**Kick-off: unmanned survey boat, 3 m**

University hydrography groups and small harbour offices want to chart lakes, rivers and harbours without sending a crew out. We will build them an unmanned survey boat of the 3 m class, to order, about 20 a year. It is a middle-priced product. Most buyers will repair it themselves in a plain workshop.

**It must**
- carry 60 kg of instruments in a dry bay reached from above, in cases up to 500 × 350 × 300 mm
- run 5 hours at 4 knots, with 800 W allowed for the whole boat at that speed, and give 600 N of thrust against a current
- steer while it holds station
- use 48 V, to suit our shore chargers; charge while switched off, and never drive off while plugged in
- carry our echo sounder (116 mm across, 85 mm high, M25 stem) where grounding can't hit it
- measure wind clear of the rest of the boat
- carry a camera that looks all round, and from 20° below the horizon to straight up
- obey commands at 2 km, and stop its propulsion from a button on board or from shore.

**Limits**
- Passes a 1.25 m gate; at most 4.5 m long when ready to tow; at most 260 kg empty.
- Passes under 1.5 m of headroom and works in 0.7 m of water.
- Four people lift it empty; each lifting point takes 700 N.
- It will hit stones at survey speed with nobody near to repair it, and must carry on. It will also be beached.
- On the trailer it takes vertical bumps of 3 g.
- Whatever carries the wind sensor will be grabbed: 300 N from any side.
- One leak must not flood the whole boat, and we must hear of it.
- Fresh and salt water, rain and sun, 5 to 35 °C.

The designer's answer:

**Floating 300 kg through a 1.25 m gate**

I budget 200 kg for the empty boat, but thick plastic shells may bring it near 230 kg, so I size the hull for 290 kg loaded. Two slim hulls are tempting for steadiness. Inside the gate each could be about 300 mm wide, and would draw 0.145 m³ / (2.75 m × 0.3 m × 0.7) = 0.25 m even with a flat bottom. A 350 mm instrument case would not go into either, so the payload would sit high on a bridge. One hard-chine hull, 1,108 mm over its rub rail, floats the same load at about 220 mm: 0.15 m² amidships × 2.75 m × 0.7 = 0.29 m³. The payload then sits low.

Energy is simple: 800 W × 5 h = 4.0 kWh. Two 48 V, 50 Ah packs in parallel hold 4.8 kWh. They stand aft, to balance the instruments under the fore hatch.

Laminated shells would be lighter and stiffer, but each costs long hand work. At 20 boats a year I draw hull, deck, cover and hatch lids from ABS sheet with a cap of ASA over plugs. The hull averages 6 mm, the deck 4 mm and the cover 3.5 mm. Forming asks for draft and large radii, and it scatters: the deck's skirt therefore laps the hull by 44 mm with a 3 mm gap of structural adhesive.

Bare ABS is too soft to carry batteries and a drive. Routed plywood does that: two bulkheads, four floors and four stringers of 12 mm, shelves and a transom core of 18 mm. ABS grows more with heat than plywood, so the frame stands 5 mm clear of the hull, and the transom core 3 mm, in elastic adhesive.

**Steering at a standstill**

A rudder does nothing without flow, and the boat must hold station. Two fixed thrusters 0.8 m apart, at 300 N each and opposed, would give 240 N·m. One thruster turned 35° pushes sideways with 600 × sin 35° = 344 N. About 1.2 m behind the centre of mass, that is 410 N·m, from a single motor. I hang one steerable leg on the transom.

At its foot a frameless 48 V motor turns the propeller directly. A motor above water would need bevel gears and oil below; here the water cools the housing. The motor gives 15 N·m at 1,300 rpm, or 2 kW. On a 280 mm propeller 2 kW can give about 600 N, but the drawn pitch of 230 mm is too coarse for it. At a standstill, with usual coefficients of 0.34 for thrust and 0.04 for torque, it asks 600 × 0.28 × 0.04 / 0.34 = 20 N·m. The shaft runs in a 6204, which takes thrust ahead, and a 6205, which takes it astern, behind two lip seals.

The leg is 42.4 × 5 mm stainless pipe ground to 41.95 mm. At full thrust, a 1,000 N strike at the fin's tip bends it by 1,000 N × 0.57 m − 600 N × 0.39 m = 336 N·m at the lower bush. Its section modulus is 4.67 cm³, so it sees 72 MPa. It turns in two acetal bushes 169 mm apart. At full thrust they carry 2.0 and 1.4 kN, which costs about 15 N·m of friction. I ask 60 N·m of the steering, leaving 45 N·m, or 156 N sideways at the propeller, 288 mm behind the axis.

A 150 mm tiller with a linear actuator does not fit between the leg and the pedestal's aft wall, 135 mm behind it. A worm gear motor does. Its 20 N·m through 17 and 63 teeth gives 74 N·m, and its 13 rpm gives 21°/s. The worm holds the leg unpowered. At 60 N·m the module 2 pinion sees about 100 MPa at its roots. A peg in a curved slot stops the leg at ±38°.

**Hitting a stone 2 km from help**

A shear pin would save the leg once and then strand the boat. I use a sprung hook that resets itself. The propeller shaft lies 620 mm below the tilt pin, so astern thrust, limited to 350 N, asks 217 N·m. The spring is 7 N/mm, compressed 24 mm, which is 168 N. With the hook's 35° face I expect it to release between 300 and 430 N·m, depending on friction. That is 375 to 540 N at the fin's tip, 800 mm down; full thrust ahead adds 600 × 620 / 800 = 465 N. Thrust ahead then drives the hook over its roller again.

For beaching and towing, the drive is raised by hand to 60°, where a 12 mm plunger holds it. Its lowest point is then more than 150 mm above the keel.

**What stands on top**

A wind sensor on the cover would load 3.5 mm ABS and come off with it. A welded aluminium pedestal over the transom carries it instead, with the cups 440 mm above the roof. It also covers the steering, and the drive's head swings up inside it. A 300 N pull aft at its top, 0.48 m up, tips it over the deck's aft edge and puts 300 × 0.48 / (2 × 0.13) = 550 N on each fore bolt. Slots in its base let it slide home against the transom.

The camera stands forward on the roof. Each axis has a self-locking worm motor with an absolute encoder, and the leads pass a slip ring. Its yoke, head and gear case, like the wind cups and vane, are sintered nylon, which needs no tools at this volume.

**Power, leaks and stops**

The packs feed an 80 A fuse, isolator, contactor and motor controller on 25 mm² cable. The stop button and the radio's latching relay lie in series with the contactor's coil, so either cuts pod and steering; pumps and radio stay alive. The charge socket lies ahead of the isolator. Its relay breaks the coil's lead only while a live charger is plugged in, so a switch in the socket, opened by any plug, breaks it too. Motor leads run down the leg's 32.4 mm bore, with a service loop in the pedestal.

Two bulkheads make three compartments. The battery bay and the hold each have a pump, float switch and alarm lead; the forepeak has only a drain plug into the hold. That plug is shut afloat, and a leak there would go unheard, so a float switch through the fore bulkhead, 80 mm over the forepeak's lowest point, has its own alarm lead. Batteries, motors, pumps, the echo sounder and connectors are bought.

**Building and repairing it**

Hull fittings go in first, then the frame in its adhesive. The outboard is built on the bench and bolted on with four M10 bolts. Batteries follow, then deck, pedestal, hatches and cover. Afterwards the packs come out through the aft hatch once the cover is off, the propeller comes off with one nut, and a bent fin with two screws. The forepeak is reached only through a 185 mm port, which is awkward; reaching the bow eye's nut, 0.5 m ahead, must be tried on the first hull.

**Check against the brief**

- Payload: met. 600 N on the 400 mm shelf span gives 1.9 MPa, and 5.7 MPa at 3 g; plywood breaks at some 30 MPa. The hatch lies under the cover and is 700 × 450 mm clear, with 433 mm from shelf to deck.
- Endurance: met on energy with new packs, 83% used; once faded below that, they must be replaced. Power at 4 knots is to be tested.
- Thrust of 600 N: not shown, as it asks 20 N·m of a motor rated for 15. A propeller of finer pitch must be chosen, then tested.
- Steering on station: ±35°, to be tested afloat.
- 48 V, charging and stops: met by the circuit; a charger plugged in without mains blocks the drive too, by the switch in the socket.
- Echo sounder: met on flat ground. It sits in a well, about 13 mm above the keel, where a pointed stone could still touch it, so that part is missed. The well must be formed deeper, so that a replaceable acoustic window fits below the sounder with water and no air between them; the window's strength and loss of echo, and the thinner sheet of the well, have to be tested.
- Wind sensor: met in height; the cups pass more than 180 mm above the camera. The 250 mm wide pedestal below them still bends the wind, so the error is to be measured, and the mast lengthened if it is large.
- Camera: it turns all round and tilts from −20° to +90°, but the all-round view is missed. The pedestal hides about 7° dead astern, and the roof hides part of the view down and aft. Two more cameras, one on each aft corner of the pedestal, must cover both, as the hidden water reaches forward beside the boat; will the buyer take fixed wide-angle ones?
- 2 km of radio: to be tested.
- Gate: met, 1,108 of 1,250 mm. Towing length: met, 3.9 of 4.5 m with the drive raised.
- Mass: about 230 kg expected, to be weighed.
- Headroom and depth: 1.24 m and 0.52 m at the design waterline, to be confirmed afloat.
- Lifting: the 16 mm handle sees at most 700 × 200 / 4 / 402 = 87 MPa. The deck under it is to be load-tested.
- Stones and beaching: release force to be tested, as are the skeg and the hull's bottom on stones.
- 3 g: met at the battery straps, 128 MPa against a yield of 193, and the raised drive's lock, whose pin sees 1,800 N × 5 mm / 170 mm³ = 53 MPa against 205; the rest is to be tested on a trailer.
- 300 N grab: met at the bolts, 550 N each where even soft stainless M8 holds 7 kN; the deck under them and the welds are to be tested.
- Leaks: confined by the bulkheads, and each of the three compartments has a float switch and an alarm lead. Trim with a flooded bay is to be tested; the foam alone lifts only 112 kg.
- Salt water, sun and 5 to 35 °C: to be tested on the first bonded hull. Its ABS is unpainted and would age in sunlight, so the shells' sheet has a cap of ASA, which stands sun and costs more.
- Cost: not costed; parts, tooling and hours must be added up before release.

Two more weak spots stay open. The hull may thin to about 3.3 mm where the sheet stretches most, so the first one must be gauged, and thicker sheet used if the bottom fails on stones. Without payload the boat will float perhaps 2.5° down by the stern, so a trim weight for the hold has to be sized.

**A pointed stone can still reach the sounder**

The model that follows has neither the deeper well with its window nor the two added cameras. Both hold up its release, as does the propeller's pitch; the cameras also need the buyer's answer.

design.py (build123d, millimetres) builds the pieces and their assembly, and ends with product, the parts list, where each made piece names the folder of its shop programs. Part 1 of 5:

FILE: design.py
"""Unmanned survey boat: a 3 m monohull with a steerable electric outboard, a wind sensor and a pan and tilt camera."""

import contextlib
import functools
import math
from collections import namedtuple

from build123d import *


# x runs forward from the top of the transom, y to port, z up from the floor under the drive's fin.

KEEL = 300
DECK_Z, PLINTH_Z, ROOF_Z = 895, 935, 1188
HULL_WALL, DECK_WALL, COVER_WALL = 6, 4, 3.5
DRAFT = 1  # of the transom, and of the lap between hull and deck
HULL_TOP, KNUCKLE_Z, SKIRT_Z = 864, 816, 820
HALF_BEAM, STEM_X, STERN_R, STEM_R, ENTRY = 526, 2974, 80, 110, 48  # plan at the top of the hull
TOPSIDES = [(280, 470, 2580, 70, 6, 37), (780, 523, 2960.5, 107, 5.5, 32.5), (792, 524, 2967, 108, 4, 23.5), (804, 524.7, 2971, 108.7, 3, 14.5)]  # z, half beam, stem, nose, flare, rake
BOTTOM = [(-50, 0, 15), (300, 0, 15), (650, 0.2, 15.2), (1000, 0.6, 15.5), (1350, 1.5, 16), (1700, 5, 17.5), (2050, 20, 20.5), (2400, 78, 25.5), (2750, 250, 32), (2900, 380, 34.8), (3100, 600, 38)]  # x, rise of the keel, deadrise
KEEL_R, CHINE_R = 60, 40
WELL_X, WELL_D, WELL_Z = 1370, 177, 400  # instrument well
BOND, BEDDING = 0.05, 0.13  # adhesive between bonded faces, and sealant under what lies on the hull's curves
LAP_GAP = 3  # adhesive round the hull's rim and over the bulkheads, which takes up what the formed shells stray
DECK_R, COVE_R = 30, 25
PLINTH_FOOT, PLINTH_TOP = (196, 455, 130, 2922, 100), (214, 420, 120, 2856, 130)  # aft, half width, corner, tip, nose
COVER_Z = PLINTH_Z + 2
COVER_AFT, COVER_HALF, COVER_WAIST, COVER_CREASE, COVER_NOSE = 212, 398, 1950, (2400, 316), (2822, 75)
COVER_LEAN, COVER_SHOULDER = 15, 45
TAIL_X, TAIL_R, BROW_X, BROW_R = 520, 680, 2410, 500  # where the roof ends, and the radii of tail and brow

# Hatches and cover fixing
HATCH_X, HATCH_L, HATCH_W, HATCH_R, COAMING_Z = (690, 1830), 700, 450, 60, 965
LID_WALL, LID_H, LID_ROOM, LID_RIM = 3.5, 44, 34, 76  # room and rim count from the opening
GASKET, SQUEEZE = 6, 0.3  # foam gaskets are fitted this much thinner
LID_SCREW_OUT = 61  # on the gasket, all round
LID_SCREWS = [(x, side * (HATCH_W / 2 + LID_SCREW_OUT)) for x in (-285, -95, 95, 285) for side in (-1, 1)]
LID_SCREWS += [(end * (HATCH_L / 2 + LID_SCREW_OUT), y) for end in (-1, 1) for y in (-160, 0, 160)]
PORT_X, PORT_D, PORT_CLEAR = 2410, 200, 185  # the forepeak's inspection port, in a round coaming
BREATHERS = ((860, 345), (1480, 345), (2300, 230))  # one for each compartment, under the cover
CLEAT_X, CLEAT_L, CLEAT_T, CLEAT_FOOT, CLEAT_RISE = (520, 1140, 1760), 60, 2.5, 36, 28
CLEAT_BOLTS = [(x, CLEAT_FOOT) for x in (-19, 19)]

# Rub rail, handles and fittings
RAIL_Z, RAIL_T, RAIL_H, RAIL_R, RAIL_START = 850, 20, 70, 5, 45  # it starts so many degrees round the stern corner
RAIL_WALL, RAIL_ACCESS = 3, 11  # it is hollow, and screwed on by its back wall through holes in its face
BOW_RAIL_H, JOINER_TURN, JOINER_L, RAIL_GAP = 50, 4, 70, 1  # a shallower rail runs round the bow, from a joiner so many degrees round the bow's arc
RAIL_CLAMP = 40  # a straight on each side of the stem, for the bender's clamp
RAIL_SCREW_X, RAIL_SCREW_TURNS = range(176, 1900, 212), (14, 24, 34, 44)
HANDLE_X, HANDLE_Y, HANDLE_SPAN, HANDLE_RISE, HANDLE_D, HANDLE_R = (410, 1985), 481, 200, 70, 16, 40
HANDLE_FOOT = (56, 26, 4)
BACKING, HANDLE_PAD, SIDE_DECK_FLAT = (240, 40, 5), (280, 42, 12), 502  # under each handle; how far out the side deck is flat
EYE_PAD, EYE_GRIP, EYE_SADDLE = (70, 56), 22, 9  # under the bow eye
SOCKET_X, SOCKET_Z, OUTLET_AT, LIGHT_AT, PROBE_AT, EYE_Z = (1074, 1265), 744, (840, 600), (2288, 786), (2705, 765), 765
SOCKET_FLANGE, SOCKET_SCREWS = 6, [(x, y) for x in (-25.5, 25.5) for y in (-25.5, 25.5)]
HOLD_OUTLET_AT = (1440, 760)  # to port
FENDER_EYE_X, FENDER_EYE_Z = (260, 530), 790
DRAIN_X, DRAIN_Y, PEAK_DRAIN_Z = (138, 1620), -44, 385  # beside the keel, and in the fore bulkhead
PEAK_FLOAT, FLOAT_STEM = (0, 430), 22  # the forepeak's float switch: y and z in the fore bulkhead, and the length of its stem
DRAIN_FLANGE, DRAIN_BARREL, DRAIN_SCREW_R = (52, 4), 22, 19
ISOLATOR_AT, ISOLATOR_H, ISOLATOR_POLES = (1000, 744), 48, [(x, y) for y in (14, -14) for x in (-20, 20)]  # to port
ISOLATOR_CASE, ISOLATOR_GASKET, ISOLATOR_PEG, ISOLATOR_PEG_D = (66, 56, 4), 3, (23, 0), 5
LIGHT_BASE, LIGHT_GASKET = (125, 40, 8), 3  # length, width, corner
OUTLET_WASHER, OUTLET_L = 2, 50  # rubber under the flanges of outlets and fender eyes, and an outlet's length inside
BEACON_X, VENT_X, STOP_AT = 570, 2095, (765, 1075)
LANYARD = ((835, 1078), (865, 1130), (885, 1165), (905, 1183), (1000, 1187))  # x, z on the cover
PROBE_D, PROBE_L, PROBE_SLANT, PROBE_SCREWS = 20, 175, 20, (-42, 12)
SKEG_X, SKEG_L, SKEG_H, SKEG_T, SKEG_LAND = 150, 600, 130, 20, 25
SKEG_ANGLE_X, SKEG_ANGLE_L, SKEG_ANGLE_T, SKEG_LEAF, SKEG_FLANGE = 400, 450, 2.5, 44, 52  # an angle on each side holds it
SKEG_BOLTS, SKEG_BOLT_OUT, SKEG_BOLT_DOWN = (-200, 0, 200), 36, 32  # from the angle's middle, and from its corner

# Frame
PLY, THICK_PLY, SOLE_Z = 12, 18, 480
BED, CORE_BED = 5, 3  # elastic adhesive between frame and hull: it takes up the shell's scatter, and its growth with heat
CROSS_FILLET, STRINGER_FILLET = (16, 1), (13, 2)  # of that adhesive: size, and thickness at the toe
FLOOR_LIMBER, LIMBER_Z = 40, KEEL + 12  # radius and middle of the limber hole in a floor
STRINGER_LIMBER, LIMBER_AHEAD = 25, 44  # a stringer has one at the aft end of each bay
BULKHEAD_X, FLOOR_X, STRINGER_Y = (1200, 2220), (300, 720, 1560, 1880), 200
BULKHEAD_GLAND = (-60, 700)  # y, z, in each bulkhead
FOAM_X, FOAM_Y, FOAM_SIZE = (440, 1570), 350, (700, 160, 250)
SHELF_W, POWER_SHELF, PAYLOAD_SHELF = 500, (580, 970), (1845, 580)  # middle and length
PAYLOAD_NUTS = [(x, y) for x in (-245, 245) for y in (-150, 150)]
SHELF_Z = SOLE_Z + THICK_PLY
PUMP_Z, PUMP_FLOOR, PUMP_SCREWS = (316, 321), 2, ((-22, 105), (22, 105))  # on the transom core, and on a floor in the hold
PUMP_NOTCH = (130, 100, 20)  # in the power shelf's end

# Electrics
PACK, PACK_X, PACK_Y = (430, 200, 215), 790, 112  # aft, so that the boat floats level with its payload in the hold
PACK_PORT, PACK_PORT_L = (60, 150), 10  # y, z of the data socket on a pack's aft end
CONTROL_PACK, CONTROL_PACK_AT = (181, 167, 77), (238, -155)
SHEET, STRAP_T, STRAP_W, STRAP_FOOT = 2, 4, 40, 30  # the strap's screws stand this far from the pack
PAD, PAD_GAP = (50, 20, 3), 2  # foam between pack and metal
SHELF_UNITS = {  # x, y, and the size of the case
    "Main fuse": (450, 205, (90, 40, 35)),
    "Contactor": (450, 82, (66, 66, 72)),
    "Motor controller": (215, 155, (200, 130, 60)),
    "Shunt": (450, 18, (110, 44, 30)),
    "Steering converter": (250, 15, (100, 74, 32)),
    "Charger": (450, -185, (100, 74, 32)),
    "Fuse block": (450, -100, (90, 50, 36)),
    "Charge fuse": (450, 150, (80, 50, 30)),
    "Steering fuse": (345, 71, (60, 30, 28)),
    "Charge relay": (450, -40, (60, 44, 40)),
    "Pump fuses": (250, -45, (70, 36, 30)),
}
IN_LINE = ("Main fuse", "Shunt", "Steering fuse")  # these have two terminals
WITH_PLUG = ("Shunt", "Charge relay", "Data radio")  # these have a plug in the middle too
FAN, FAN_SCREWS, FAN_TAP = (120, 120, 25), [(x, y) for x in (-52.5, 52.5) for y in (-52.5, 52.5)], 17  # on the motor controller's fins
BOX_X, BOX, BOX_WALL, BOX_LID, BOX_GASKET = 1260, (240, 300, 90), 3, 28, 3  # a stock enclosure 300 x 240 x 120
BOX_BOSS, BOX_BOSSES, BOX_LID_SEAT = 8, [(x, y) for x in (-96, 96) for y in (-48, 48)], 6
MOUNTING_PLATE, BOARD_SPACER = (224, 264, 6), 4
BOX_EARS = [(x, side * (BOX[1] / 2 + 14)) for x in (-100, 100) for side in (-1, 1)]
BOX_SCREWS = [(x, y) for x in (-111, 111) for y in (-141, 141)]
BOX_GLANDS, BOX_SOCKET, AERIALS = ((-92, 0), (88, 0)), (0, 60), ((-80, 100), (80, 100))
SOCKET_STEM, SOCKET_NOSE, PLUG_L = 14, 16, 70  # the connectors for the drive and for what the cover carries
BOX_UNITS = {
    "Mission computer": (-2, 8, (86, 70, 36)),
    "Steering driver": (-74, 95, (44, 60, 20)),
    "Satellite receiver": (0, 95, (44, 60, 14)),
    "Data radio": (74, 95, (44, 60, 18)),
}
UNITS = {**SHELF_UNITS, **BOX_UNITS}
BOARD_AT, BOARD, BOARD_HOLES = (0, -80), (150, 96, 1.6), [(x, y) for x in (-70, 0, 70) for y in (-43, 43)]
PLUGS = {"supply": (-58, 41), "coil": (-46, 41), "stop": (-35, 41), "remote": (-24, 41), "bilge": (-12, 41), "lights": (16, 41), "CAN": (34, 41), "computer": (54, 41),
         "encoder": (-52, -41), "steering": (-22, -41), "pan": (20, -41), "tilt": (48, -41), "wind": (-68, 0), "probe": (68, 0)}
DRIVE_SOCKET, DECK_GLAND, FORE_AERIAL_X = (95, 70), (95, -70), 2610

# Pedestal
TOWER_AFT, TOWER_SEAM, TOWER_TOP, TOWER_WALL, TOWER_FACET = -245, -40, 1372, 2, 40
TOWER_FRONT, TOWER_HALF = (170, 72), (170, 125)  # at the foot and at the top
BASE_T, BASE_HALF, TOP_T = 5, 210, 6
BASE_BOLTS = [(x, side * 191) for x in (55, 150) for side in (-1, 1)]
APRON_Z, APRON_T, APRON_BOLT = 612, 3, (197, -95)  # the bolt's y, and its height from the tilt pin
BASE_SLOT, APRON_HOLE = (17, 10), 16  # the deck may sit 4 off the hull each way

# Tilt and steering, with dx and dz from the tilt pin
PIN_X, PIN_Z, PIN_D, TILT = -40, KEEL + 500, 16, 60
THRUST_ROD, STOP_ROD, ROLLER_D, LOCK_R, LOCK_ANGLE = (14, -200), (2, 48), 28, 185, 75
BLOCK_HALF, PLATE_T, CHEEK_Y, CHEEK_T = 45, 8, 55, 6
ROD_SPIGOT, LOCK_PIN, LOCK_TRAVEL, PLUNGER_THREAD = 12, 12, 12, 33
LOCK_HOLE = 14  # the plunger enters it with the drive on its stop, and the drive then sinks onto the pin
ARM_T, ARM_RIM, TILT_BUSH_D = 12, 18, 20
LATCH_PIVOT, LATCH_Y, LATCH_T, LATCH_LIFT, LATCH_LEVER = (-14, -208), -28, 10, 14, (-203, -162)
LATCH_FACE, LATCH_LEAD, LATCH_CATCH, LATCH_PLAY = 35, 45, 4.2, 0.2  # slopes of the hook's face and lead-in; how far the face reaches past the roller
LATCH_PIN_D, LATCH_BUSH_D, LATCH_BOSS_R = 14, 18, 13
SPRING_WIRE, SPRING_D, SPRING_COILS, SPRING_FREE, SPRING_FITTED = 3.5, 30, 10, 100, 76  # 7 N/mm
SPRING_X, SPRING_ROOM, SPRING_SEAT, SPRING_DRAIN = -35, 30, 34, 8  # in the lower block: from the leg, two depths, a diameter
DRIVE_BOLTS = [(92, -25), (92, -185)]  # y, dz
LEG_X, LEG_D, LEG_TOP, STEER, STEER_STOP = -110, 42, 816, 35, 38
LEG_PIPE, LEG_WALL, LEG_PLAY = 42.4, 5, 0.05  # the pipe that the leg is ground from, and what it is under LEG_D
UPPER_Z, UPPER_H, UPPER_SCREWS = 768, 30, (-35, 40)  # top face, height, side screws from the leg
LOWER_Z, LOWER_H, LOWER_SCREWS, LOWER_ENDS = 610, 40, (-6, 30), (-54, 42)
BUSH_D, BUSH_L, BUSH_FLANGE = 48, 30, 4
COLLAR_D, COLLAR_H, COLLAR_SLIT, LEG_FLOAT = 73, 19, 2, 0.5
MODULE, PINION_TEETH, WHEEL_TEETH, FACE, BACKLASH = 2, 17, 63, 16, 0.16
CENTRES = MODULE * (PINION_TEETH + WHEEL_TEETH) / 2
HUB_D, HUB_H, HUB_SCREW_Z, PEG_R, PEG_D, PEG_L = 60, 40, 28, 46, 12, 32
GEARBOX, GEARBOX_HOLES, GEAR_SHAFT = (68, 68, 50), 25, 15
GEAR_SHAFT_L = UPPER_H + BUSH_FLANGE + FACE - 0.3
PINION_FLOAT = 0.4  # under the washer, which is screwed tight on the shaft's end
PINION_COLLAR = GEAR_SHAFT_L - UPPER_H - FACE - PINION_FLOAT
READER_X, READER_SCREWS = 50, (-11, 11)
ENCODER_Z, ENCODER_HUB = UPPER_Z - UPPER_H - 11, (56, 12)
GUARD_H, GUARD_SCREWS = 31, ((-84, -37), (-84, 37))

# Spray shield under the aprons
SHIELD_Z, SHIELD_TOP, SHIELD_HEEL = 490, 614, -145  # its lip at the water, its top at the transom, and the lip's aft end
SHIELD_SWEEP = [(-58, SHIELD_TOP, 50), (-124, 573, 70), (-205, 570, 6), (-205, 556, 6), (-150, 554, 30), (-118, 522, 14)]  # x, z, radius: over the top, round the tail, and down
SHIELD_HALF, SHIELD_LIP, SHIELD_T = 156, 28, 2
SHIELD_NOTCH, SHIELD_EAR = (74, 550), 22  # round the brackets, and over their lower bolts

# Pod and propeller, with s aft from the front of the motor housing
PROP_Z, PROP_D, PROP_PITCH, BLADES = KEEL - 120, 280, 230, 3
POD_D, POD_L, LEG_S, LEG_END, LEG_SCREW_R, WIRE_WAY = 130, 165, -30, 20, 32, (42, 20)  # radii from the shaft; the way's diameter
SPIGOT_D, SPIGOT_L, POD_SCREW_S, POD_RING = 116, 24, 8, (110, 3)
STATOR_D, STATOR_S, STATOR_L, AIR_GAP_D, ROTOR_BORE = 115, 42, 90, 87, 72
FRONT_BEARING_S, REAR_BEARING_S, TAIL_END, PROP_S, PROP_HUB, SHAFT_END = 10, 146, 225, 231, 54, 307
RELIEF, RELIEF_S = 1, (11, 14)  # the housing's bore is wider past its screw holes, so the O-rings never touch them; then a ramp
SHIM, END_PLAY, SHAFT_COLLAR_D = 1.2, 0.3, 31
THRUST_WASHER, DRIVE_PIN_S, LINE_GUARD = 3, 238, (31, 35, 9)  # the guard's radii and length
SADDLE_S, SADDLE_TURN, SADDLE_T, SADDLE_SCREW = (-61, -1), 42, 5, (-45, 32)  # the fairing's foot on the nose, and how far round it reaches; its screws' s, and their angle from the top
FAIRING_T, FAIRING_PLAY, FAIRING_TAPER, FAIRING_TOP = 2, 0.3, 11, 296  # the flanks close in at that angle; the top counts from the shaft
VENT_PLATE_Z, VENT_PLATE_T, SPLASH_PLATE_T = PROP_D / 2 + 20, 4, 3
VENT_PLATE, SPLASH_PLATE = [(34, 30, 28), (-150, 68, 200), (-320, 68, 40)], [(60, 46, 44), (-50, 46, 150), (-128, 14, 12)]  # x, half width, radius
SLACK_S, SLACK_TURN = 14, 120  # floor and sweep of the recess for the leads' slack
FIN_T, FIN_ROOT, FIN_TIP, ANODE_AT = 10, (-26, 70), (-75, -20), (-8, -50)
FIN_SLOT, FIN_TANG, FIN_SCREW_X, FIN_SCREW_UP, FIN_SCREW_SEAT = (10.1, 30), -17, (-6, 26), 18, 14  # the slot in the nose; the tang's aft end; two cross screws

# Wind sensor; heights count from the top of the pedestal
WIND_X, AERIAL_X = -128, 12
WIND_BASE, WIND_BODY, WIND_NECK, WIND_TOP = 24, 146, 234, 277
MAST_TOP, MAST_TAIL, STEM_SPIGOT = 228, 12, (16, 10)
WIND_SCREW_R, WIND_HOLE, SENSOR_SCREWS = 42.5, (20, 0), (-9, 9)
CUP_Z, CUP_R, CUP_D, VANE_Z, PICKUP_R, ARM_Z = 250, 92, 72, 290, 43, 154

# Camera; heights count from the roof
PAN_X, TILT_Z, YOKE_Z, YOKE_T, YOKE_TOP = 2230, 122, 14, 12, 210
HEAD_X, HEAD_HALF, HEAD_Z, HEAD_WALL, FACE_X = (-35, 44), 46, (-72, 50), 3, 82
LENS_Z, LENS_D, FACE_SCREWS = (20, -40), 34, [(y, z) for y in (-37, 37) for z in (-63, 41)]
PAN_SCREW_R, YOKE_SCREW_R, PAN_DEPTH, PAN_BORE, CHEEK_SCREWS = 32, 20, 24, 12, (-60, 25)
PAN_TEETH, PAN_FACE, PAN_GEAR_Z, PAN_MOTOR_Z, CASE_FLANGE = 20, 8, -45.5, -50, 6
SLIP_Z, SLIP_FLANGE, SLIP_SCREW_R, SLIP_L, SLIP_ROTOR = -56, (44, 2.5), 17.5, 36, 20  # the slip ring under the spindle
LEAD_BORE, LEAD_SEAL, FACE_GASKET, HEAD_VENT_X, HEAD_VENT_D = 9, 8, 2, -23, 6
LEAD_D, LEAD_R = 3.5, 2.05  # the head's three leads, and the circle that they lie on
TILT_HUB, TILT_HUB_SCREWS = (32, 8), (-11, 11)
WORM_HOLES, WORM_WALL = [(x, y) for x in (-25, 8) for y in (-9, 9)], 4  # the camera motors' fixing

COARSE = {3: 0.5, 4: 0.7, 5: 0.8, 6: 1, 8: 1.25, 10: 1.5, 12: 1.75, 16: 1.5, 20: 1.5, 22: 1.5, 25: 1.5, 32: 1.5, 40: 1.5}  # thread pitches; fine from M16 on
LOCKNUT_FLATS = {16: 22, 22: 28, 25: 32, 32: 41, 40: 50}
BEARINGS = {"684": (4, 9, 4), "688": (8, 16, 5), "6902": (15, 28, 7), "6804": (20, 32, 7), "6204": (20, 47, 14), "6205": (25, 52, 15)}
UP = (Align.CENTER, Align.CENTER, Align.MIN)
DOWN = (Align.CENTER, Align.CENTER, Align.MAX)
X, Y, Z = Vector(1, 0, 0), Vector(0, 1, 0), Vector(0, 0, 1)


# ---------------------------------------------------------------- drawing aids


def sin(degrees):
    return math.sin(math.radians(degrees))


def cos(degrees):
    return math.cos(math.radians(degrees))


def tan(degrees):
    return math.tan(math.radians(degrees))


def polar(radius, degrees):
    return radius * cos(degrees), radius * sin(degrees)


def tilted(dx, dz, degrees):
    """Where a point of the swivel goes when the drive tilts up."""
    return dx * cos(degrees) + dz * sin(degrees), dz * cos(degrees) - dx * sin(degrees)


def at(point, z=Z, x=None):
    """A place: its origin, and where its z and x axes point."""
    return Location(Plane(Vector(point), x_dir=x, z_dir=z))


def axis_of(place):
    return Plane(place).z_dir


def behind(place, depth):
    """The place on the far side of a wall, facing the other way."""
    return place * Pos(0, 0, -depth) * Rot(180, 0, 0)


def outline(*corners, plane=Plane.XY):
    """A polygon; a third number rounds that corner."""
    with BuildSketch(plane) as sketch:
        Polygon(*[c[:2] for c in corners], align=None)
        for u, v, radius in (c for c in corners if len(c) > 2):
            fillet(sketch.vertices().sort_by_distance((u, v, 0))[0], radius)
    return sketch.sketch


def half_section(*corners):
    """Radius and height of a round piece, ready to revolve about z."""
    return outline(*corners, plane=Plane.XZ)


def slab(length, width, radius, z=0, middle=(0, 0)):
    with BuildSketch(Plane.XY.offset(z)) as sketch:
        with Locations(middle):
            RectangleRounded(length, width, radius)
    return sketch.sketch


def ruled(*sections):
    """A ruled loft whose flat faces are true planes."""
    with BuildPart() as body:
        loft(sections, ruled=True)
    return Solid(Shell([Face(f.outer_wire()) if f.is_planar else f for f in body.faces()]))


def post(d, height, *places, mode=Mode.ADD):
    """A cylinder at each place, up from it, or down if the height is negative."""
    with Locations(*places or [(0, 0, 0)]):
        Cylinder(d / 2, abs(height), align=UP if height > 0 else DOWN, mode=mode)


def pocket(d, height, *places):
    post(d, height, *places, mode=Mode.SUBTRACT)


# A drilled hole: its mouth, with z pointing out of the work. tap: "blind" or "through"; sink: the countersink's diameter.
Bore = namedtuple("Bore", "mouth d depth tap sink", defaults=(None, 0))


def drill(bores):
    for d, depth, tap, sink in dict.fromkeys(bore[1:] for bore in bores):
        mouths = [bore.mouth for bore in bores if bore[1:] == (d, depth, tap, sink)]
        pocket(d, -depth - 2, *[mouth * Location((0, 0, 2), (0, 0, 20)) for mouth in mouths])
        if tap == "blind":
            pocket(d - COARSE[d], -depth - 3 * COARSE[d], *mouths)
        if sink:
            with Locations(*[mouth * Pos(0, 0, 1) for mouth in mouths]):
                Cone(1, sink / 2 + 1, sink / 2, align=DOWN, mode=Mode.SUBTRACT)


def meet(body, start, way):
    """Where a ray first meets a body, and the normal there."""
    hits = [h for h in body.find_intersection_points(Axis(start, way)) if (h[0] - Vector(start)).dot(way) > 0]
    return min(hits, key=lambda h: (h[0] - Vector(start)).length)


def on(body, start, way):
    """The place on a body's surface that a ray meets, with x level."""
    point, normal = meet(body, start, way)
    return at(point, normal, Z.cross(normal) if abs(normal.Z) < 0.99 else X)


def seat(inside, place, d):
    """Where a nut or washer of diameter d lies behind a curved wall."""
    starts = [(place * Pos(*polar(d / 2, 30 * k), 0)).position for k in range(12)]
    return behind(place, max((meet(inside, start, -axis_of(place))[0] - start).length for start in starts))


def cut_at(body, plane):
    """A body's section, laid flat."""
    return plane.to_local_coords(body.intersect(Face.make_rect(9000, 9000, plane)).face())


# ---------------------------------------------------------------- shells


def bow_arc(half, tip, nose):
    """Radius of the arc from the straight side to the round nose, and the x where it starts."""
    radius = (half - nose * cos(ENTRY)) / (1 - cos(ENTRY))
    return radius, tip - nose + (nose - radius) * sin(ENTRY)


def plan(z, aft, half, corner, tip, nose):
    """A boat's outline at height z: square stern with round corners, straight sides, an arc to a round nose."""
    radius, shoulder = bow_arc(half, tip, nose)
    x, y = tip - nose + nose * sin(ENTRY), nose * cos(ENTRY)
    with BuildSketch(Plane.XY.offset(z)) as outline:
        with BuildLine():
            Line((aft, half - corner), (aft, corner - half))
            RadiusArc((aft, corner - half), (aft + corner, -half), -corner)
            Line((aft + corner, -half), (shoulder, -half))
            RadiusArc((shoulder, -half), (x, -y), -radius)
            ThreePointArc((x, -y), (tip, 0), (x, y))
            RadiusArc((x, y), (shoulder, half), -radius)
            Line((shoulder, half), (aft + corner, half))
            RadiusArc((aft + corner, half), (aft, half - corner), -corner)
        make_face()
    return outline.sketch


def sheer(z, out):
    """The hull's top outline, grown by out all round."""
    return plan(z, -out, HALF_BEAM + out, STERN_R + out, STEM_X + out, STEM_R + out)


def transom_x(z):
    return (HULL_TOP - z) * tan(DRAFT)


def waterline(z, half, tip, nose, flare, rake, inset):
    """A level section of the topsides, inset square to the skin."""
    lift = inset * sin(rake)
    side, bow, stem = (inset * math.hypot(1, slope) - lift * slope for slope in (tan(flare), tan(flare) + (tan(rake) - tan(flare)) * sin(ENTRY), tan(rake)))
    return plan(z + lift, transom_x(z + lift) + inset, half - side, STERN_R - inset, tip - stem, nose - (bow - stem * sin(ENTRY)) / (1 - sin(ENTRY)))


def vee(k, inset):
    """The room above the bottom at station k."""
    x, rise, deadrise = BOTTOM[k]
    slopes = [((b[1] - a[1] + 80 * (tan(b[2]) - tan(a[2]))) / (b[0] - a[0]), 1 / (b[0] - a[0])) for a, b in zip(BOTTOM, BOTTOM[1:]) if x in (a[0], b[0])]
    rocker = sum(slope * weight for slope, weight in slopes) / sum(weight for _, weight in slopes)
    z = KEEL + rise - KEEL_R * (1 / cos(BOTTOM[0][2]) - 1) + inset * math.hypot(1 / cos(deadrise), rocker)
    with BuildSketch(Plane.YZ.offset(x)) as section:
        Polygon((0, z), (600, z + 600 * tan(deadrise)), (600, 1600), (-600, 1600), (-600, z + 600 * tan(deadrise)), align=None)
        fillet(section.vertices().sort_by(Axis.Y)[0], KEEL_R - inset)
    return section.sketch


@functools.cache
def hull_body(inset=0, top=HULL_TOP):
    """The hull as a solid, inset from its outer face."""
    with BuildPart() as body:
        add(ruled(*[waterline(*row, inset) for row in TOPSIDES], *[sheer(z, -transom_x(z) - inset) for z in (KNUCKLE_Z + inset / 10, top)]))
        loft([vee(k, inset) for k in range(len(BOTTOM))], mode=Mode.INTERSECT)
        bottom = [f for f in body.faces() if f.normal_at().Z < -0.7 and f.center().Z < 600 and f.area > 50000]
        rims = [e for f in bottom for e in f.edges()]
        fillet([e for e in rims if sum(e.is_same(other) for other in rims) == 1], CHINE_R - inset)
        with BuildPart(mode=Mode.SUBTRACT) as well:
            with Locations((WELL_X, 0, WELL_Z + inset)):
                Cone(WELL_D / 2 + inset + (150 - inset) * tan(5), WELL_D / 2 + inset - inset * tan(5), 150, align=DOWN)
            fillet(well.edges().sort_by(Axis.Z)[-1], 28 + inset)
        fillet([e for e in body.edges(Select.LAST) if e.bounding_box().max.Z < WELL_Z - 20 and e.bounding_box().size.X < 2 * WELL_D], CHINE_R - inset)
    return body.part


@functools.cache
def deck_body(inset=0, low=SKIRT_Z, high=COAMING_Z):
    """Deck with its skirt, plinth and three coamings as a solid, inset from its outer face."""
    out = LAP_GAP + DECK_WALL - inset
    with BuildPart() as body:
        loft([sheer(z, out + transom_x(z)) for z in (low, DECK_Z - inset)], ruled=True)
        fillet(body.faces().sort_by(Axis.Z)[-1].edges(), DECK_R - 0.8 * inset)
        steps = []
        for z, (aft, half, corner, tip, nose) in ((DECK_Z, PLINTH_FOOT), (PLINTH_Z, PLINTH_TOP)):
            steps.append(plan(z - inset, aft + 0.65 * inset, half - 0.5 * inset, corner - 0.6 * inset, tip - 0.3 * inset, nose - 0.65 * inset))
        loft(steps, ruled=True)
        side_deck, top = body.faces().filter_by(Plane.XY).sort_by(Axis.Z)[-2:]
        fillet(top.edges(), DECK_R - 0.8 * inset)
        fillet(side_deck.inner_wires()[0].edges(), COVE_R + 1.2 * inset)
        grow = DECK_WALL - inset + (COAMING_Z - PLINTH_Z + 10) * tan(3)
        with BuildSketch(Plane.XY.offset(PLINTH_Z - 10)):
            with Locations(*[(x, 0) for x in HATCH_X]):
                RectangleRounded(HATCH_L + 2 * grow, HATCH_W + 2 * grow, HATCH_R + grow)
        extrude(amount=high - PLINTH_Z + 10, taper=3)
        with Locations((PORT_X, 0, PLINTH_Z - 10)):
            Cone(PORT_D / 2 + grow, PORT_D / 2 + grow - (high - PLINTH_Z + 10) * tan(3), high - PLINTH_Z + 10, align=UP)
        top = body.faces().filter_by(Plane.XY).sort_by(SortBy.AREA)[-2]
        fillet([e for wire in top.inner_wires() for e in wire.edges()], COVE_R + 1.2 * inset)
    return body.part


@functools.cache
def cover_body(inset=0, low=COVER_Z):
    """The cover as a solid, inset from its outer face: leaning sides, cut by the profile of tail, roof and nose."""
    under = 40
    (x0, y0), (x1, y1) = COVER_CREASE, COVER_NOSE
    side = [(0, COVER_HALF), (COVER_WAIST, COVER_HALF), COVER_CREASE]
    with BuildPart() as body:
        plans = []
        for z in (COVER_Z - under, ROOF_Z + under):
            with BuildSketch(Plane.XY.offset(z), mode=Mode.PRIVATE) as level:
                Polygon(*[(x, -y) for x, y in side], (x1 + y1 * (x1 - x0) / (y0 - y1), 0), *side[::-1], align=None)
                offset(amount=(COVER_Z - z) * tan(COVER_LEAN) - inset / cos(COVER_LEAN), kind=Kind.INTERSECTION)
            plans.append(level.sketch)
        add(ruled(*plans))
        for x, radius in ((COVER_WAIST, 1500), (x0, 250)):
            fillet([e for e in body.edges() if abs(e.center().X - x) < 40 and e.bounding_box().size.Z > 100], radius - inset)
        with BuildSketch(Plane.XZ) as profile:
            with BuildLine():
                Line((COVER_AFT - 6, COVER_Z - 2 * under), (COVER_AFT + 2, COVER_Z + under))
                RadiusArc((COVER_AFT + 2, COVER_Z + under), (TAIL_X, ROOF_Z), TAIL_R)
                slope = (ROOF_Z - COVER_Z) / (x1 - BROW_X)
                Polyline((TAIL_X, ROOF_Z), (BROW_X, ROOF_Z), (x1 + 2 * under / slope, COVER_Z - 2 * under), (COVER_AFT - 6, COVER_Z - 2 * under))
            make_face()
            for x, z, radius in ((COVER_AFT, COVER_Z + under, 60), (TAIL_X, ROOF_Z, 150), (BROW_X, ROOF_Z, BROW_R)):
                fillet(profile.vertices().sort_by_distance((x, z, 0))[0], radius)
            if inset:
                offset(amount=-inset)
        extrude(amount=600, both=True, mode=Mode.INTERSECT)
        crown = [f for f in body.faces() if abs(f.center().Y) < 1 and f.normal_at().Z > -0.9]
        fillet([e for f in crown for e in f.edges() if abs(e.center().Y) > 1], COVER_SHOULDER - inset)
        split(bisect_by=Plane.XY.offset(low), keep=Keep.TOP)
    return body.part


RAKED = Location((transom_x(PIN_Z), 0, PIN_Z), (0, -DRAFT, 0))  # the transom's outer face at the height of the tilt pin


def on_transom(y, dz, out=0):
    return RAKED * at((-out, y, dz), -X, Z)


def raked(dx, dz):
    """A point given from the tilt pin, in the transom's coordinates."""
    point = (RAKED.inverse() * Pos(PIN_X + dx, 0, PIN_Z + dz)).position
    return point.X, point.Z


def on_hull(x, z, side=-1):
    return on(hull_body(), (x, side * 700, z), -side * Y) * Pos(0, 0, BEDDING)


@functools.cache
def hull_fittings():
    """Name: place on the outside, and thread, of everything that passes the hull with a nut behind it."""
    return {
        "charge socket": (on_hull(SOCKET_X[0], SOCKET_Z), 25),
        "data socket": (on_hull(SOCKET_X[1], SOCKET_Z), 25),
        "isolator": (on_hull(*ISOLATOR_AT, 1), 25),
        "outlet": (on_hull(*OUTLET_AT), 25),
        "hold outlet": (on_hull(*HOLD_OUTLET_AT, 1), 25),
        "starboard light": (on_hull(*LIGHT_AT), 16),
        "port light": (on_hull(*LIGHT_AT, 1), 16),
        "sounder": (at((WELL_X, 0, WELL_Z), -Z, X), 25),
        "eye": (on(hull_body(), (3100, 0, EYE_Z), -X), 12),
        **{key: (on_hull(x, FENDER_EYE_Z, side), 16) for key, (x, side) in FENDER_EYES.items()},
    }


FENDER_EYES = {f"fender eye {x} {side}": (x, side) for x in FENDER_EYE_X for side in (-1, 1)}
DRAIN_SCREWS = [polar(DRAIN_SCREW_R, 90 + 120 * k) for k in range(3)]


def drain_places():
    return [on(hull_body(), (x, DRAIN_Y, 0), Z) * Pos(0, 0, BEDDING) for x in DRAIN_X]


def drain_bores(place, depth):
    return [Bore(place, DRAIN_BARREL + 0.5, depth), *(Bore(place * Pos(x, y, 0), 5.5, depth) for x, y in DRAIN_SCREWS)]


RAIL_OUT = LAP_GAP + DECK_WALL + transom_x(SKIRT_Z) + BOND  # the rail's back, from the hull's top outline


def round_bow(turn, out, side=-1, z=0):
    """The place so many degrees round the bow's arc, out from the hull's top outline; z points outboard and x up."""
    radius, shoulder = bow_arc(HALF_BEAM, STEM_X, STEM_R)
    normal = Vector(sin(turn), side * cos(turn), 0)
    return at(Vector(shoulder, side * (HALF_BEAM - radius), z) + normal * (radius + out), normal, Z)


def rail_screws(side=-1, z=RAIL_Z, xs=RAIL_SCREW_X, turns=(JOINER_TURN, *RAIL_SCREW_TURNS)):
    """Places of the screws on the face of the rub rail."""
    out = RAIL_OUT + RAIL_T
    return [at((x, side * (HALF_BEAM + out), z), side * Y) for x in xs] + [round_bow(turn, out, side, z) for turn in turns]


def rail_pilots(under, depth, d=3.8):
    """They are drilled through deck, adhesive and hull in one go, with the rail as the jig, once the bond has cured."""
    return [Bore(place * Pos(0, 0, -RAIL_T - under), d, depth) for side in (-1, 1) for place in rail_screws(side)]


DEADRISE = BOTTOM[0][2]
SKEG_CORNER = (SKEG_T / 2) * tan(DEADRISE) - (KEEL_R + BOND) / cos(DEADRISE) + KEEL_R  # where the skeg's side meets the plane of the bottom, over the keel
SKEG_ANGLES = [Location((SKEG_ANGLE_X, side * SKEG_T / 2, KEEL + SKEG_CORNER), (0, 0, 90 - 90 * side)) for side in (-1, 1)]
FLANGE_BOLTS = [Rot(DEADRISE, 0, 0) * at((x, SKEG_BOLT_OUT, -SKEG_ANGLE_T), -Z) for x in SKEG_BOLTS]
LEAF_BOLTS = [at((x, SKEG_ANGLE_T, -SKEG_BOLT_DOWN), Y) for x in SKEG_BOLTS]
KEEL_BOLTS = [place * bolt for place in SKEG_ANGLES for bolt in FLANGE_BOLTS]


def socket_screws():
    return [on_hull(x, SOCKET_Z) * Pos(u, v, 0) for x in SOCKET_X for u, v in SOCKET_SCREWS]


def probe_screws():
    return [on_hull(*PROBE_AT) * Pos(x, 0, 0) for x in PROBE_SCREWS]


def hull_bores():
    bores = [Bore(place, d + 0.5, 12) for place, d in hull_fittings().values()]
    bores += [Bore(on_transom(side * y, dz), 11, 10) for y, dz in DRIVE_BOLTS for side in (-1, 1)]
    bores += [Bore(on_transom(side * APRON_BOLT[0], APRON_BOLT[1]), 9, 10) for side in (-1, 1)]
    bores += [bore for place in drain_places() for bore in drain_bores(place, 14)]
    bores += [Bore(place * Pos(0, 0, -SKEG_ANGLE_T), 7, 10) for place in KEEL_BOLTS]
    bores += [Bore(hull_fittings()["isolator"][0] * Pos(*ISOLATOR_PEG, 0), ISOLATOR_PEG_D + 0.2, 12)]
    bores += [Bore(place, 4.5, 12) for place in socket_screws()]
    return bores + [Bore(place, 5, 12) for place in probe_screws()] + [Bore(on_hull(*PROBE_AT) * Pos(-15, 0, 0), 8, 12)]


def make_hull():
    with BuildPart() as hull:
        add(hull_body())
        add(hull_body(HULL_WALL, HULL_TOP + 20), mode=Mode.SUBTRACT)
        drill(hull_bores() + rail_pilots(RAIL_OUT, 10))
    return hull.part


def cleat_places():
    """Origin where the inside of the cover would meet the plinth; y points inboard."""
    y = COVER_HALF + (COVER_Z - PLINTH_Z) * tan(COVER_LEAN) - COVER_WALL / cos(COVER_LEAN)
    return [Location((x, side * y, PLINTH_Z), (0, 0, 90 + 90 * side)) for x in CLEAT_X for side in (-1, 1)]


CLEAT_NUT = Rot(90 - COVER_LEAN, 0, 0) * Pos(0, CLEAT_RISE, 0)  # on the cleat's outer face, z pointing outboard
HANDLE_FEET = [(x + end * HANDLE_SPAN / 2, side * HANDLE_Y) for x in HANDLE_X for side in (-1, 1) for end in (-1, 1)]
BOX_PLACE = Pos(BOX_X, 0, PLINTH_Z)


def deck_bores():
    bores = [Bore(Pos(x, y, DECK_Z), 9, 7) for x, y in HANDLE_FEET + BASE_BOLTS]
    bores += [Bore(Pos(*DRIVE_SOCKET, DECK_Z), 40.5, 7), Bore(Pos(*DECK_GLAND, DECK_Z), 32.5, 7)]
    bores += [Bore(Pos(x, y, PLINTH_Z), 32.5, 7) for x, y in BREATHERS]
    bores += [Bore(Pos(hatch + x, y, PLINTH_Z), 9, 7) for hatch in HATCH_X for x, y in LID_SCREWS]
    bores += [Bore(place * Pos(x, y, 0), 5.5, 7) for place in cleat_places() for x, y in CLEAT_BOLTS]
    bores += [Bore(BOX_PLACE * Pos(x, y, 0), 5.5, 7) for x, y in BOX_EARS]
    bores += [Bore(BOX_PLACE * Pos(x, y, 0), 32.5, 7) for x, y in BOX_GLANDS]
    return bores + [Bore(Pos(FORE_AERIAL_X, 0, PLINTH_Z), 16.5, 7)]


def make_deck():
    with BuildPart() as deck:
        add(deck_body())
        add(deck_body(DECK_WALL, SKIRT_Z - 14, COAMING_Z + 7), mode=Mode.SUBTRACT)
        drill(deck_bores() + rail_pilots(0, 7))
    return deck.part


def make_deck_bond():
    """The adhesive that fills the lap between hull and deck."""
    with BuildPart() as bond:
        loft([sheer(z, LAP_GAP + transom_x(z) - BOND) for z in (SKIRT_Z, HULL_TOP)], ruled=True)
        loft([sheer(z, BOND - transom_x(z)) for z in (SKIRT_Z - 1, HULL_TOP + 1)], ruled=True, mode=Mode.SUBTRACT)
        drill(rail_pilots(0, 10, d=5.1))
    return bond.part


ROOF = Pos(PAN_X, 0, ROOF_Z)
PAN_SCREWS = [polar(PAN_SCREW_R, 120 * k) for k in range(3)]


def stop_place():
    return on(cover_body(), (STOP_AT[0], -700, STOP_AT[1]), Y)


def cover_bores():
    bores = [Bore(place * CLEAT_NUT * Pos(0, 0, COVER_WALL), 6.5, 6) for place in cleat_places()]
    bores += [Bore(ROOF, 49, 6), *(Bore(ROOF * Pos(x, y, 0), 5.5, 6) for x, y in PAN_SCREWS)]
    return bores + [Bore(Pos(x, 0, ROOF_Z), 16.5, 6) for x in (BEACON_X, VENT_X)] + [Bore(stop_place(), 22.5, 6)]


def make_cover():
    with BuildPart() as cover:
        add(cover_body())
        add(cover_body(COVER_WALL, COVER_Z - 27), mode=Mode.SUBTRACT)
        drill(cover_bores())
    return cover.part


def round_hatch(out, z=0):
    return slab(HATCH_L + 2 * out, HATCH_W + 2 * out, HATCH_R + out, z)


def lid_body(inset=0):
    """The hatch lid as a solid on its flange, inset from its outer face."""
    with BuildPart() as body:
        extrude(round_hatch(LID_RIM + 4 * inset, LID_WALL - inset), -LID_WALL - 2 * inset)
        extrude(round_hatch(LID_ROOM + LID_WALL - inset + (LID_WALL - inset) * tan(5)), LID_H - inset, taper=5)
        flange, top = body.faces().filter_by(Plane.XY).sort_by(Axis.Z)[-2:]
        fillet(top.edges(), 20 - inset)
        fillet(flange.inner_wires()[0].edges(), 13 + inset)
    return body.part


def make_hatch_lid():
    with BuildPart() as lid:
        add(lid_body())
        add(lid_body(LID_WALL), mode=Mode.SUBTRACT)
        pocket(7, LID_WALL, *LID_SCREWS)
    return lid.part


def make_hatch_gasket():
    with BuildPart() as gasket:
        extrude(round_hatch(LID_RIM), GASKET)
        extrude(round_hatch(LID_ROOM + 8), GASKET, mode=Mode.SUBTRACT)
        pocket(14, GASKET, *LID_SCREWS)
    return gasket.part


def make_cover_tape():
    """Foam tape under the cover's rim; the stern stays open as a drain."""
    (x0, y0), (x1, y1) = COVER_CREASE, COVER_NOSE
    side = [(330, COVER_HALF), (COVER_WAIST, COVER_HALF, 1500), (x0, y0, 250), (x1, y1, 60)]
    rim = outline(*[(c[0], -c[1], *c[2:]) for c in side], *side[::-1])
    with BuildPart() as tape:
        with BuildSketch():
            add(rim)
            offset(amount=2, kind=Kind.INTERSECTION)
            add(offset(rim, -10, mode=Mode.PRIVATE), mode=Mode.SUBTRACT)
            with Locations((330, 0)):
                Rectangle(60, 900, mode=Mode.SUBTRACT)
        extrude(amount=3)
    return tape.part


RAIL_MIDDLE = RAIL_OUT + RAIL_T / 2
RAIL_ARC = bow_arc(HALF_BEAM, STEM_X, STEM_R)[0] + RAIL_MIDDLE
RAIL_ENDS = [JOINER_TURN + way * math.degrees((JOINER_L / 2 + RAIL_GAP) / RAIL_ARC) for way in (-1, 1)]
BOW_RAIL_RISE = (RAIL_H - BOW_RAIL_H) / 2  # the rails' top edges are in line
BOW_RAIL_OUT = LAP_GAP + DECK_WALL + transom_x(SKIRT_Z + 2 * BOW_RAIL_RISE)  # it lies higher on the skirt's draft


def rail_path():
    """Start, heading and moves (radius, degrees; or 0, length) of the starboard rail's middle line."""
    corner, shoulder = STERN_R + RAIL_MIDDLE, bow_arc(HALF_BEAM, STEM_X, STEM_R)[1]
    start = (STERN_R - corner * sin(RAIL_START), STERN_R - HALF_BEAM - corner * cos(RAIL_START), 0)
    return start, (cos(RAIL_START), -sin(RAIL_START), 0), [(corner, RAIL_START), (0, shoulder - STERN_R), (RAIL_ARC, RAIL_ENDS[0])]


def bow_rail_path():
    """From the starboard joiner round the stem to the port one."""
    turn, middle = RAIL_ENDS[1], BOW_RAIL_OUT + RAIL_T / 2
    flank, nose = bow_arc(HALF_BEAM, STEM_X, STEM_R)[0] + middle, STEM_R + middle
    between = flank - nose
    entry = math.degrees(math.acos(between * cos(ENTRY) / math.hypot(between, RAIL_CLAMP)) - math.atan(RAIL_CLAMP / between))
    side = [(flank, entry - turn), (0, RAIL_CLAMP)]
    return round_bow(turn, middle).position, (*polar(1, turn), 0), [*side, (nose, 180 - 2 * entry), *side[::-1]]


def bow_rail_screws(side, z=RAIL_Z):
    return [round_bow(turn, BOW_RAIL_OUT + RAIL_T, side, z) for turn in RAIL_SCREW_TURNS]


def bent_line(start, heading, moves):
    """The middle line of a piece that is bent to the left in the XY plane."""
    with BuildLine() as path:
        point, way = Vector(start), Vector(heading)
        for radius, amount in moves:
            edge = JernArc(point, way, radius, amount) if radius else Line(point, point + way * amount)
            point, way = edge @ 1, edge % 1
    return path.wire()


def rail_bores(places):
    return [Bore(place, d, depth) for place in places for d, depth in ((5.5, RAIL_T + 2), (RAIL_ACCESS, RAIL_T / 2))]


RAIL_BORES = rail_bores(rail_screws(z=0, turns=()))
BOW_RAIL_BORES = [bore for side in (-1, 1) for bore in rail_bores(bow_rail_screws(side, -BOW_RAIL_RISE))]


def make_rail(path, height, bores):
    start, heading, _ = path
    with BuildPart() as rail:
        with BuildSketch(Plane(start, x_dir=Z, z_dir=heading)):
            RectangleRounded(height, RAIL_T, RAIL_R)
            RectangleRounded(height - 2 * RAIL_WALL, RAIL_T - 2 * RAIL_WALL, RAIL_R - RAIL_WALL, mode=Mode.SUBTRACT)
        sweep(path=bent_line(*path))
        drill(bores)
    return rail.part


def make_rub_rail():
    return make_rail(rail_path(), RAIL_H, RAIL_BORES)


def make_bow_rail():
    return make_rail(bow_rail_path(), BOW_RAIL_H, BOW_RAIL_BORES)


def make_rail_joiner(side):
    """Closes the ends of both rails, and tapers from the one to the other. Its back lies on z = 0, and x points up."""
    top, end = RAIL_H / 2, side * JOINER_L / 2
    with BuildPart() as joiner:
        extrude(outline((top, -end), (top, end), (top - BOW_RAIL_H, end), (top - RAIL_H, -end)), RAIL_T, dir=Z)
        fillet([e for e in joiner.edges().group_by(Axis.Z)[-1] if abs(e.center().Y) < 1], RAIL_R)
        pocket(5.5, RAIL_T)
        pocket(RAIL_ACCESS, RAIL_T, (0, 0, RAIL_WALL))
    return joiner.part


HANDLE_LEG = HANDLE_RISE - HANDLE_R - HANDLE_FOOT[2]
HANDLE_PATH = (HANDLE_SPAN / 2, 0, 0), (0, 1, 0), [(0, HANDLE_LEG), (HANDLE_R, 90), (0, HANDLE_SPAN - 2 * HANDLE_R), (HANDLE_R, 90), (0, HANDLE_LEG)]
HANDLE_BORES = [Bore(at((end * HANDLE_SPAN / 2, 0, 0), -Y), 8, 18, "blind") for end in (-1, 1)]


def make_handle():
    with BuildPart() as handle:
        with BuildSketch(Plane(HANDLE_PATH[0], z_dir=Y)):
            Circle(HANDLE_D / 2)
        sweep(path=bent_line(*HANDLE_PATH))
        drill(HANDLE_BORES)
    return handle.part


def make_handle_foot():
    """Welded to the handle's end. The screw presses it on the deck with 5 MPa, and a sideways haul of 700 N adds 5."""
    length, width, thick = HANDLE_FOOT
    with BuildPart() as foot:
        with BuildSketch():
            SlotOverall(length, width)
        extrude(amount=thick)
        pocket(8.5, thick)
    return foot.part


HANDLE_HOLES = [(end * HANDLE_SPAN / 2, 0) for end in (-1, 1)]


def under_handle(k, side):
    """The underside of a handle's pad."""
    return Pos(HANDLE_X[k], side * HANDLE_Y, DECK_Z - DECK_WALL - HANDLE_PAD[2])


def make_handle_pad(k):
    """Plate bonded to the flat of the side deck, between the plinth's cove and the skirt; the fore one follows the sheer. Turned over, it fits to starboard."""
    length, width, thick = HANDLE_PAD
    inboard = 6 * k
    with BuildPart() as pad:
        with BuildSketch():
            add(slab(length, width + inboard, 10, middle=(0, -inboard / 2)))
            if k:
                add(Pos(-HANDLE_X[k], -HANDLE_Y) * sheer(0, SIDE_DECK_FLAT - HALF_BEAM), mode=Mode.INTERSECT)
        extrude(amount=thick)
        pocket(9, thick, *HANDLE_HOLES)
    return pad.part


def make_handle_backing():
    """Spreads the screws' pull over the pad."""
    length, width, thick = BACKING
    with BuildPart() as plate:
        extrude(slab(length, width, 9), thick)
        pocket(9, thick, *HANDLE_HOLES)
    return plate.part


def make_eye_pad():
    """Fills the inside of the stem behind the bow eye; origin as for the eye."""
    with BuildPart() as pad:
        extrude(slab(*EYE_PAD, 12, -EYE_GRIP), EYE_GRIP)
        add(hull_fittings()["eye"][0].inverse() * hull_body(HULL_WALL + BOND), mode=Mode.INTERSECT)
        pocket(13, -EYE_GRIP)
    return pad.part


def make_eye_saddle():
    """Gives the bow eye a flat seat; the eye's nut draws it tight onto the stem."""
    with BuildPart() as saddle:
        post(32, -2 * EYE_SADDLE, (0, 0, EYE_SADDLE))
        add(Pos(0, 0, BOND) * hull_fittings()["eye"][0].inverse() * hull_body(), mode=Mode.SUBTRACT)
        pocket(13, -2 * EYE_SADDLE, (0, 0, EYE_SADDLE))
    return saddle.part

def make_light_gasket():
    """Takes up the hull's curve under a side light."""
    with BuildPart() as gasket:
        extrude(slab(*LIGHT_BASE), LIGHT_GASKET)
        pocket(16.5, LIGHT_GASKET)
    return gasket.part


def make_isolator_gasket():
    """Seals the isolator's case to the inside of the hull, round stem and peg."""
    with BuildPart() as gasket:
        extrude(slab(*ISOLATOR_CASE), ISOLATOR_GASKET)
        pocket(25.2, ISOLATOR_GASKET)
        pocket(ISOLATOR_PEG_D + 0.2, ISOLATOR_GASKET, ISOLATOR_PEG)
    return gasket.part


def make_skeg():
    """It bears on the keel over each bolt; pockets 1 deep between these lands keep the sealant."""
    bolts = [SKEG_ANGLE_X - SKEG_X + x for x in SKEG_BOLTS]
    lands = [(x + way * (SKEG_LAND + 15 * deep), BEDDING + deep) for x in bolts for way, deep in ((-1, 1), (-1, 0), (1, 0), (1, 1))]
    keel = [(x, meet(hull_body(), (SKEG_X + x, 0, 0), Z)[0].Z - KEEL - gap) for x, gap in [(0, BEDDING), *lands[2:-1], (SKEG_L, BEDDING)][::-1]]
    with BuildPart() as skeg:
        extrude(outline((0, -SKEG_H, 25), (0.55 * SKEG_L, -SKEG_H, 120), (SKEG_L, -6, 4), *keel), SKEG_T)
        pocket(7, SKEG_T, *[(x, SKEG_CORNER - SKEG_BOLT_DOWN) for x in bolts])
    return skeg.part


def make_skeg_angle():
    """Origin in its corner; y points outboard. A beached boat puts 70 N m on the skeg, which is 260 N on each bolt in the hull."""
    t = SKEG_ANGLE_T
    edge = Vector(polar(SKEG_FLANGE, DEADRISE))
    under = edge + polar(t, DEADRISE - 90)
    corners = [(0, 0, 3 + t), (0, -SKEG_LEAF), (t, -SKEG_LEAF), (t, -t * tan(45 - DEADRISE / 2), 3), (under.X, under.Y), (edge.X, edge.Y)]
    with BuildPart() as bracket:
        extrude(outline(*corners, plane=Plane.YZ), SKEG_ANGLE_L / 2, both=True)
        pocket(6.6, -t, *FLANGE_BOLTS, *LEAF_BOLTS)
    return bracket.part


def probe_place():
    """The top of the water thermometer in its holder, which lies on the hull with z outward."""
    holder = on_hull(*PROBE_AT)
    way = Plane(holder).to_local_coords(holder.position + Vector(-sin(PROBE_SLANT), 0, cos(PROBE_SLANT)))
    return at(Vector(44, 0, 24) + way * 24, way)


def make_probe_holder():
    """Its back follows the hull."""
    with BuildPart() as holder:
        extrude(slab(115, 40, 10, -4), 36)
        fillet(holder.edges().group_by(Axis.Z)[-1], 5)
        post(PROBE_D + 10, -52, probe_place() * Pos(0, 0, 8))
        add(on_hull(*PROBE_AT).inverse() * hull_body(), mode=Mode.SUBTRACT)
        pocket(PROBE_D + 0.2, -PROBE_L, probe_place())
        pocket(3.8, -20, *[(x, 0, 16) for x in PROBE_SCREWS])
        pocket(8, -30, (-15, 0, 26))  # the lead's way, from the probe to the hull
        pocket(12, 65, at((-21, 0, 23), X))
    return holder.part


# ---------------------------------------------------------------- frame and what stands on it


def frame_room():
    """What the bed of adhesive leaves of the hull's inside."""
    return hull_body(HULL_WALL + BED)


def across(x):
    return Plane.YZ.offset(x)


def under_deck(k):
    return cut_at(deck_body(DECK_WALL + BOND), across(BULKHEAD_X[k] + PLY))


def bulkhead_outline(k):
    """It stands clear of hull and deck, in adhesive."""
    hull = cut_at(frame_room(), across(BULKHEAD_X[k] + PLY))
    with BuildSketch() as sketch:
        with Locations((0, HULL_TOP)):
            Rectangle(hull.edges().sort_by(Axis.Y)[-1].length, 200, align=(Align.CENTER, Align.MIN))
        for side in (-1, 1):
            add(Pos(side * LAP_GAP, -LAP_GAP) * under_deck(k), mode=Mode.INTERSECT)
        add(hull)
    return sketch.sketch


def pump_pilots(z, thick):
    pocket(3.5, thick, *[(y, z + up) for y, up in PUMP_SCREWS])


def make_bulkhead(k):
    with BuildPart() as bulkhead:
        extrude(bulkhead_outline(k), PLY, dir=Z)
        pocket(32.5, PLY, BULKHEAD_GLAND)
        if k:
            drill(drain_bores(Pos(0, PEAK_DRAIN_Z, PLY), PLY))
            pocket(16.5, PLY, PEAK_FLOAT)
    return bulkhead.part


def make_bulkhead_bond(k):
    """The bead of adhesive between a bulkhead and the deck."""
    with BuildPart() as bead:
        with BuildSketch():
            with Locations((0, HULL_TOP + BOND)):
                Rectangle(1200, 200, align=(Align.CENTER, Align.MIN))
            add(under_deck(k), mode=Mode.INTERSECT)
            add(bulkhead_outline(k), mode=Mode.SUBTRACT)
        extrude(amount=PLY, dir=Z)
    return bead.part


LAP_Z, SLOT = SOLE_Z - 50, PLY + 0.1  # floors and stringers are halved into each other


def make_floor(k):
    with BuildPart() as floor:
        with BuildSketch():
            add(cut_at(frame_room(), across(FLOOR_X[k] + PLY)))
            with Locations((0, SOLE_Z)):
                Rectangle(1200, 600, align=(Align.CENTER, Align.MIN), mode=Mode.SUBTRACT)
            with Locations((0, LIMBER_Z)):
                Circle(FLOOR_LIMBER, mode=Mode.SUBTRACT)
            with Locations(*[(side * STRINGER_Y, LAP_Z - 4) for side in (-1, 1)]):
                RectangleRounded(SLOT, 100, 3.5, align=(Align.CENTER, Align.MIN), mode=Mode.SUBTRACT)
            with Locations((-95, 415), (95, 415)):
                SlotOverall(110, 60, mode=Mode.SUBTRACT)
        extrude(amount=PLY)
        if k == PUMP_FLOOR:
            pump_pilots(PUMP_Z[1], PLY)
    return floor.part


CORE_FACE = HULL_WALL + CORE_BED + THICK_PLY  # the transom core's front, from the transom's outer face
STRINGER_FACES = [Plane.XZ.offset(side * STRINGER_Y - PLY / 2) for side in (-1, 1)]


def stringer_limbers():
    """Their middles, as x and z."""
    xs = [wall + LIMBER_AHEAD for wall in (transom_x(KEEL) + CORE_FACE, *(x + PLY for x in (*FLOOR_X, BULKHEAD_X[0])))]
    return [(x, meet(hull_body(HULL_WALL), (x, STRINGER_Y, 0), Z)[0].Z) for x in xs]


def make_stringer(k):
    """k = 0 runs from the transom core to the aft bulkhead, 1 from there to the fore bulkhead."""
    aft = [BULKHEAD_X[0] + PLY + BOND if k else transom_x(z) + CORE_FACE + BOND for z in (KEEL, SOLE_Z)]
    fore, floors = BULKHEAD_X[k] - BOND, [x + PLY / 2 for x in FLOOR_X[2 * k : 2 * k + 2]]
    with BuildPart() as stringer:
        with BuildSketch():
            add(cut_at(frame_room(), Plane.XZ.offset(STRINGER_Y + PLY / 2)))
            Polygon((aft[0], KEEL), (fore, KEEL), (fore, SOLE_Z), (aft[1], SOLE_Z), align=None, mode=Mode.INTERSECT)
            with Locations(*[(x, LAP_Z + 4) for x in floors]):
                RectangleRounded(SLOT, 200, 3.5, align=(Align.CENTER, Align.MAX), mode=Mode.SUBTRACT)
            spots = [x for x in range(round(aft[0]) + 90, round(fore) - 200 * k - 60, 105) if min(abs(x - f) for f in floors) > 55]
            with Locations(*[(x, LAP_Z - 2) for x in spots]):
                SlotOverall(70, 46, mode=Mode.SUBTRACT)
            with Locations(*stringer_limbers()):
                Circle(STRINGER_LIMBER, mode=Mode.SUBTRACT)
        extrude(amount=PLY)
    return stringer.part


def ridge(face, start, end, size, toe, gap=0):
    """The adhesive under a plywood wall that stands on the front of face, with a fillet on each side."""

    def level(out, high):
        plane = face.offset(out)
        with BuildSketch(plane) as sketch:
            Polygon((start, KEEL), (end, KEEL), (end, HULL_TOP), (start, HULL_TOP), align=None)
            add(Pos(0, gap) * cut_at(hull_body(HULL_WALL + BOND), plane), mode=Mode.INTERSECT)
            add(cut_at(hull_body(HULL_WALL + high, HULL_TOP + 20), plane), mode=Mode.SUBTRACT)
        return sketch.sketch

    with BuildPart() as bead:
        loft([level(-size, toe), level(-1, size), level(PLY + 1, size), level(PLY + size, toe)], ruled=True)
    return bead.part


def make_frame_bed():
    """Beds floors, stringers and bulkheads; it is wiped out of the limber holes, and from the forepeak's drain.

    A swing of 30 K moves the shell 1.5 at most against the plywood, which is 30% of the bed.
    """
    walls = [Location(across(x)) * make(k) for make, xs in ((make_floor, FLOOR_X), (make_bulkhead, BULKHEAD_X)) for k, x in enumerate(xs)]
    walls += [Location(face) * stringer for stringer in map(make_stringer, (0, 1)) for face in STRINGER_FACES]
    limbers = [on(hull_body(HULL_WALL), (x, side * STRINGER_Y, 0), Z) * Pos(0, 0, -1) for x, _ in stringer_limbers() for side in (-1, 1)]
    with BuildPart() as bed:
        add([ridge(across(x), -HALF_BEAM, HALF_BEAM, *CROSS_FILLET) for x in FLOOR_X])
        split(bisect_by=Plane.XY.offset(SOLE_Z), keep=Keep.BOTTOM)
        pocket(2 * FLOOR_LIMBER - 1, BULKHEAD_X[1], at((0, 0, LIMBER_Z), X))
        add([ridge(across(x), -HALF_BEAM, HALF_BEAM, *CROSS_FILLET) for x in BULKHEAD_X])
        add([ridge(face, limbers[0].position.X, BULKHEAD_X[1] + PLY / 2, *STRINGER_FILLET, BOND) for face in STRINGER_FACES])
        with Locations(*limbers):
            Box(2 * STRINGER_LIMBER, 5 * PLY, STRINGER_LIMBER, align=DOWN, mode=Mode.SUBTRACT)
        pocket(DRAIN_FLANGE[0] + 2, 5 * PLY, at((BULKHEAD_X[1] - 2 * PLY, 0, PEAK_DRAIN_Z), X))
        add(walls, mode=Mode.SUBTRACT)
    return bed.part


def drive_bolt_spots():
    return [(side * y, dz) for y, dz in DRIVE_BOLTS for side in (-1, 1)]
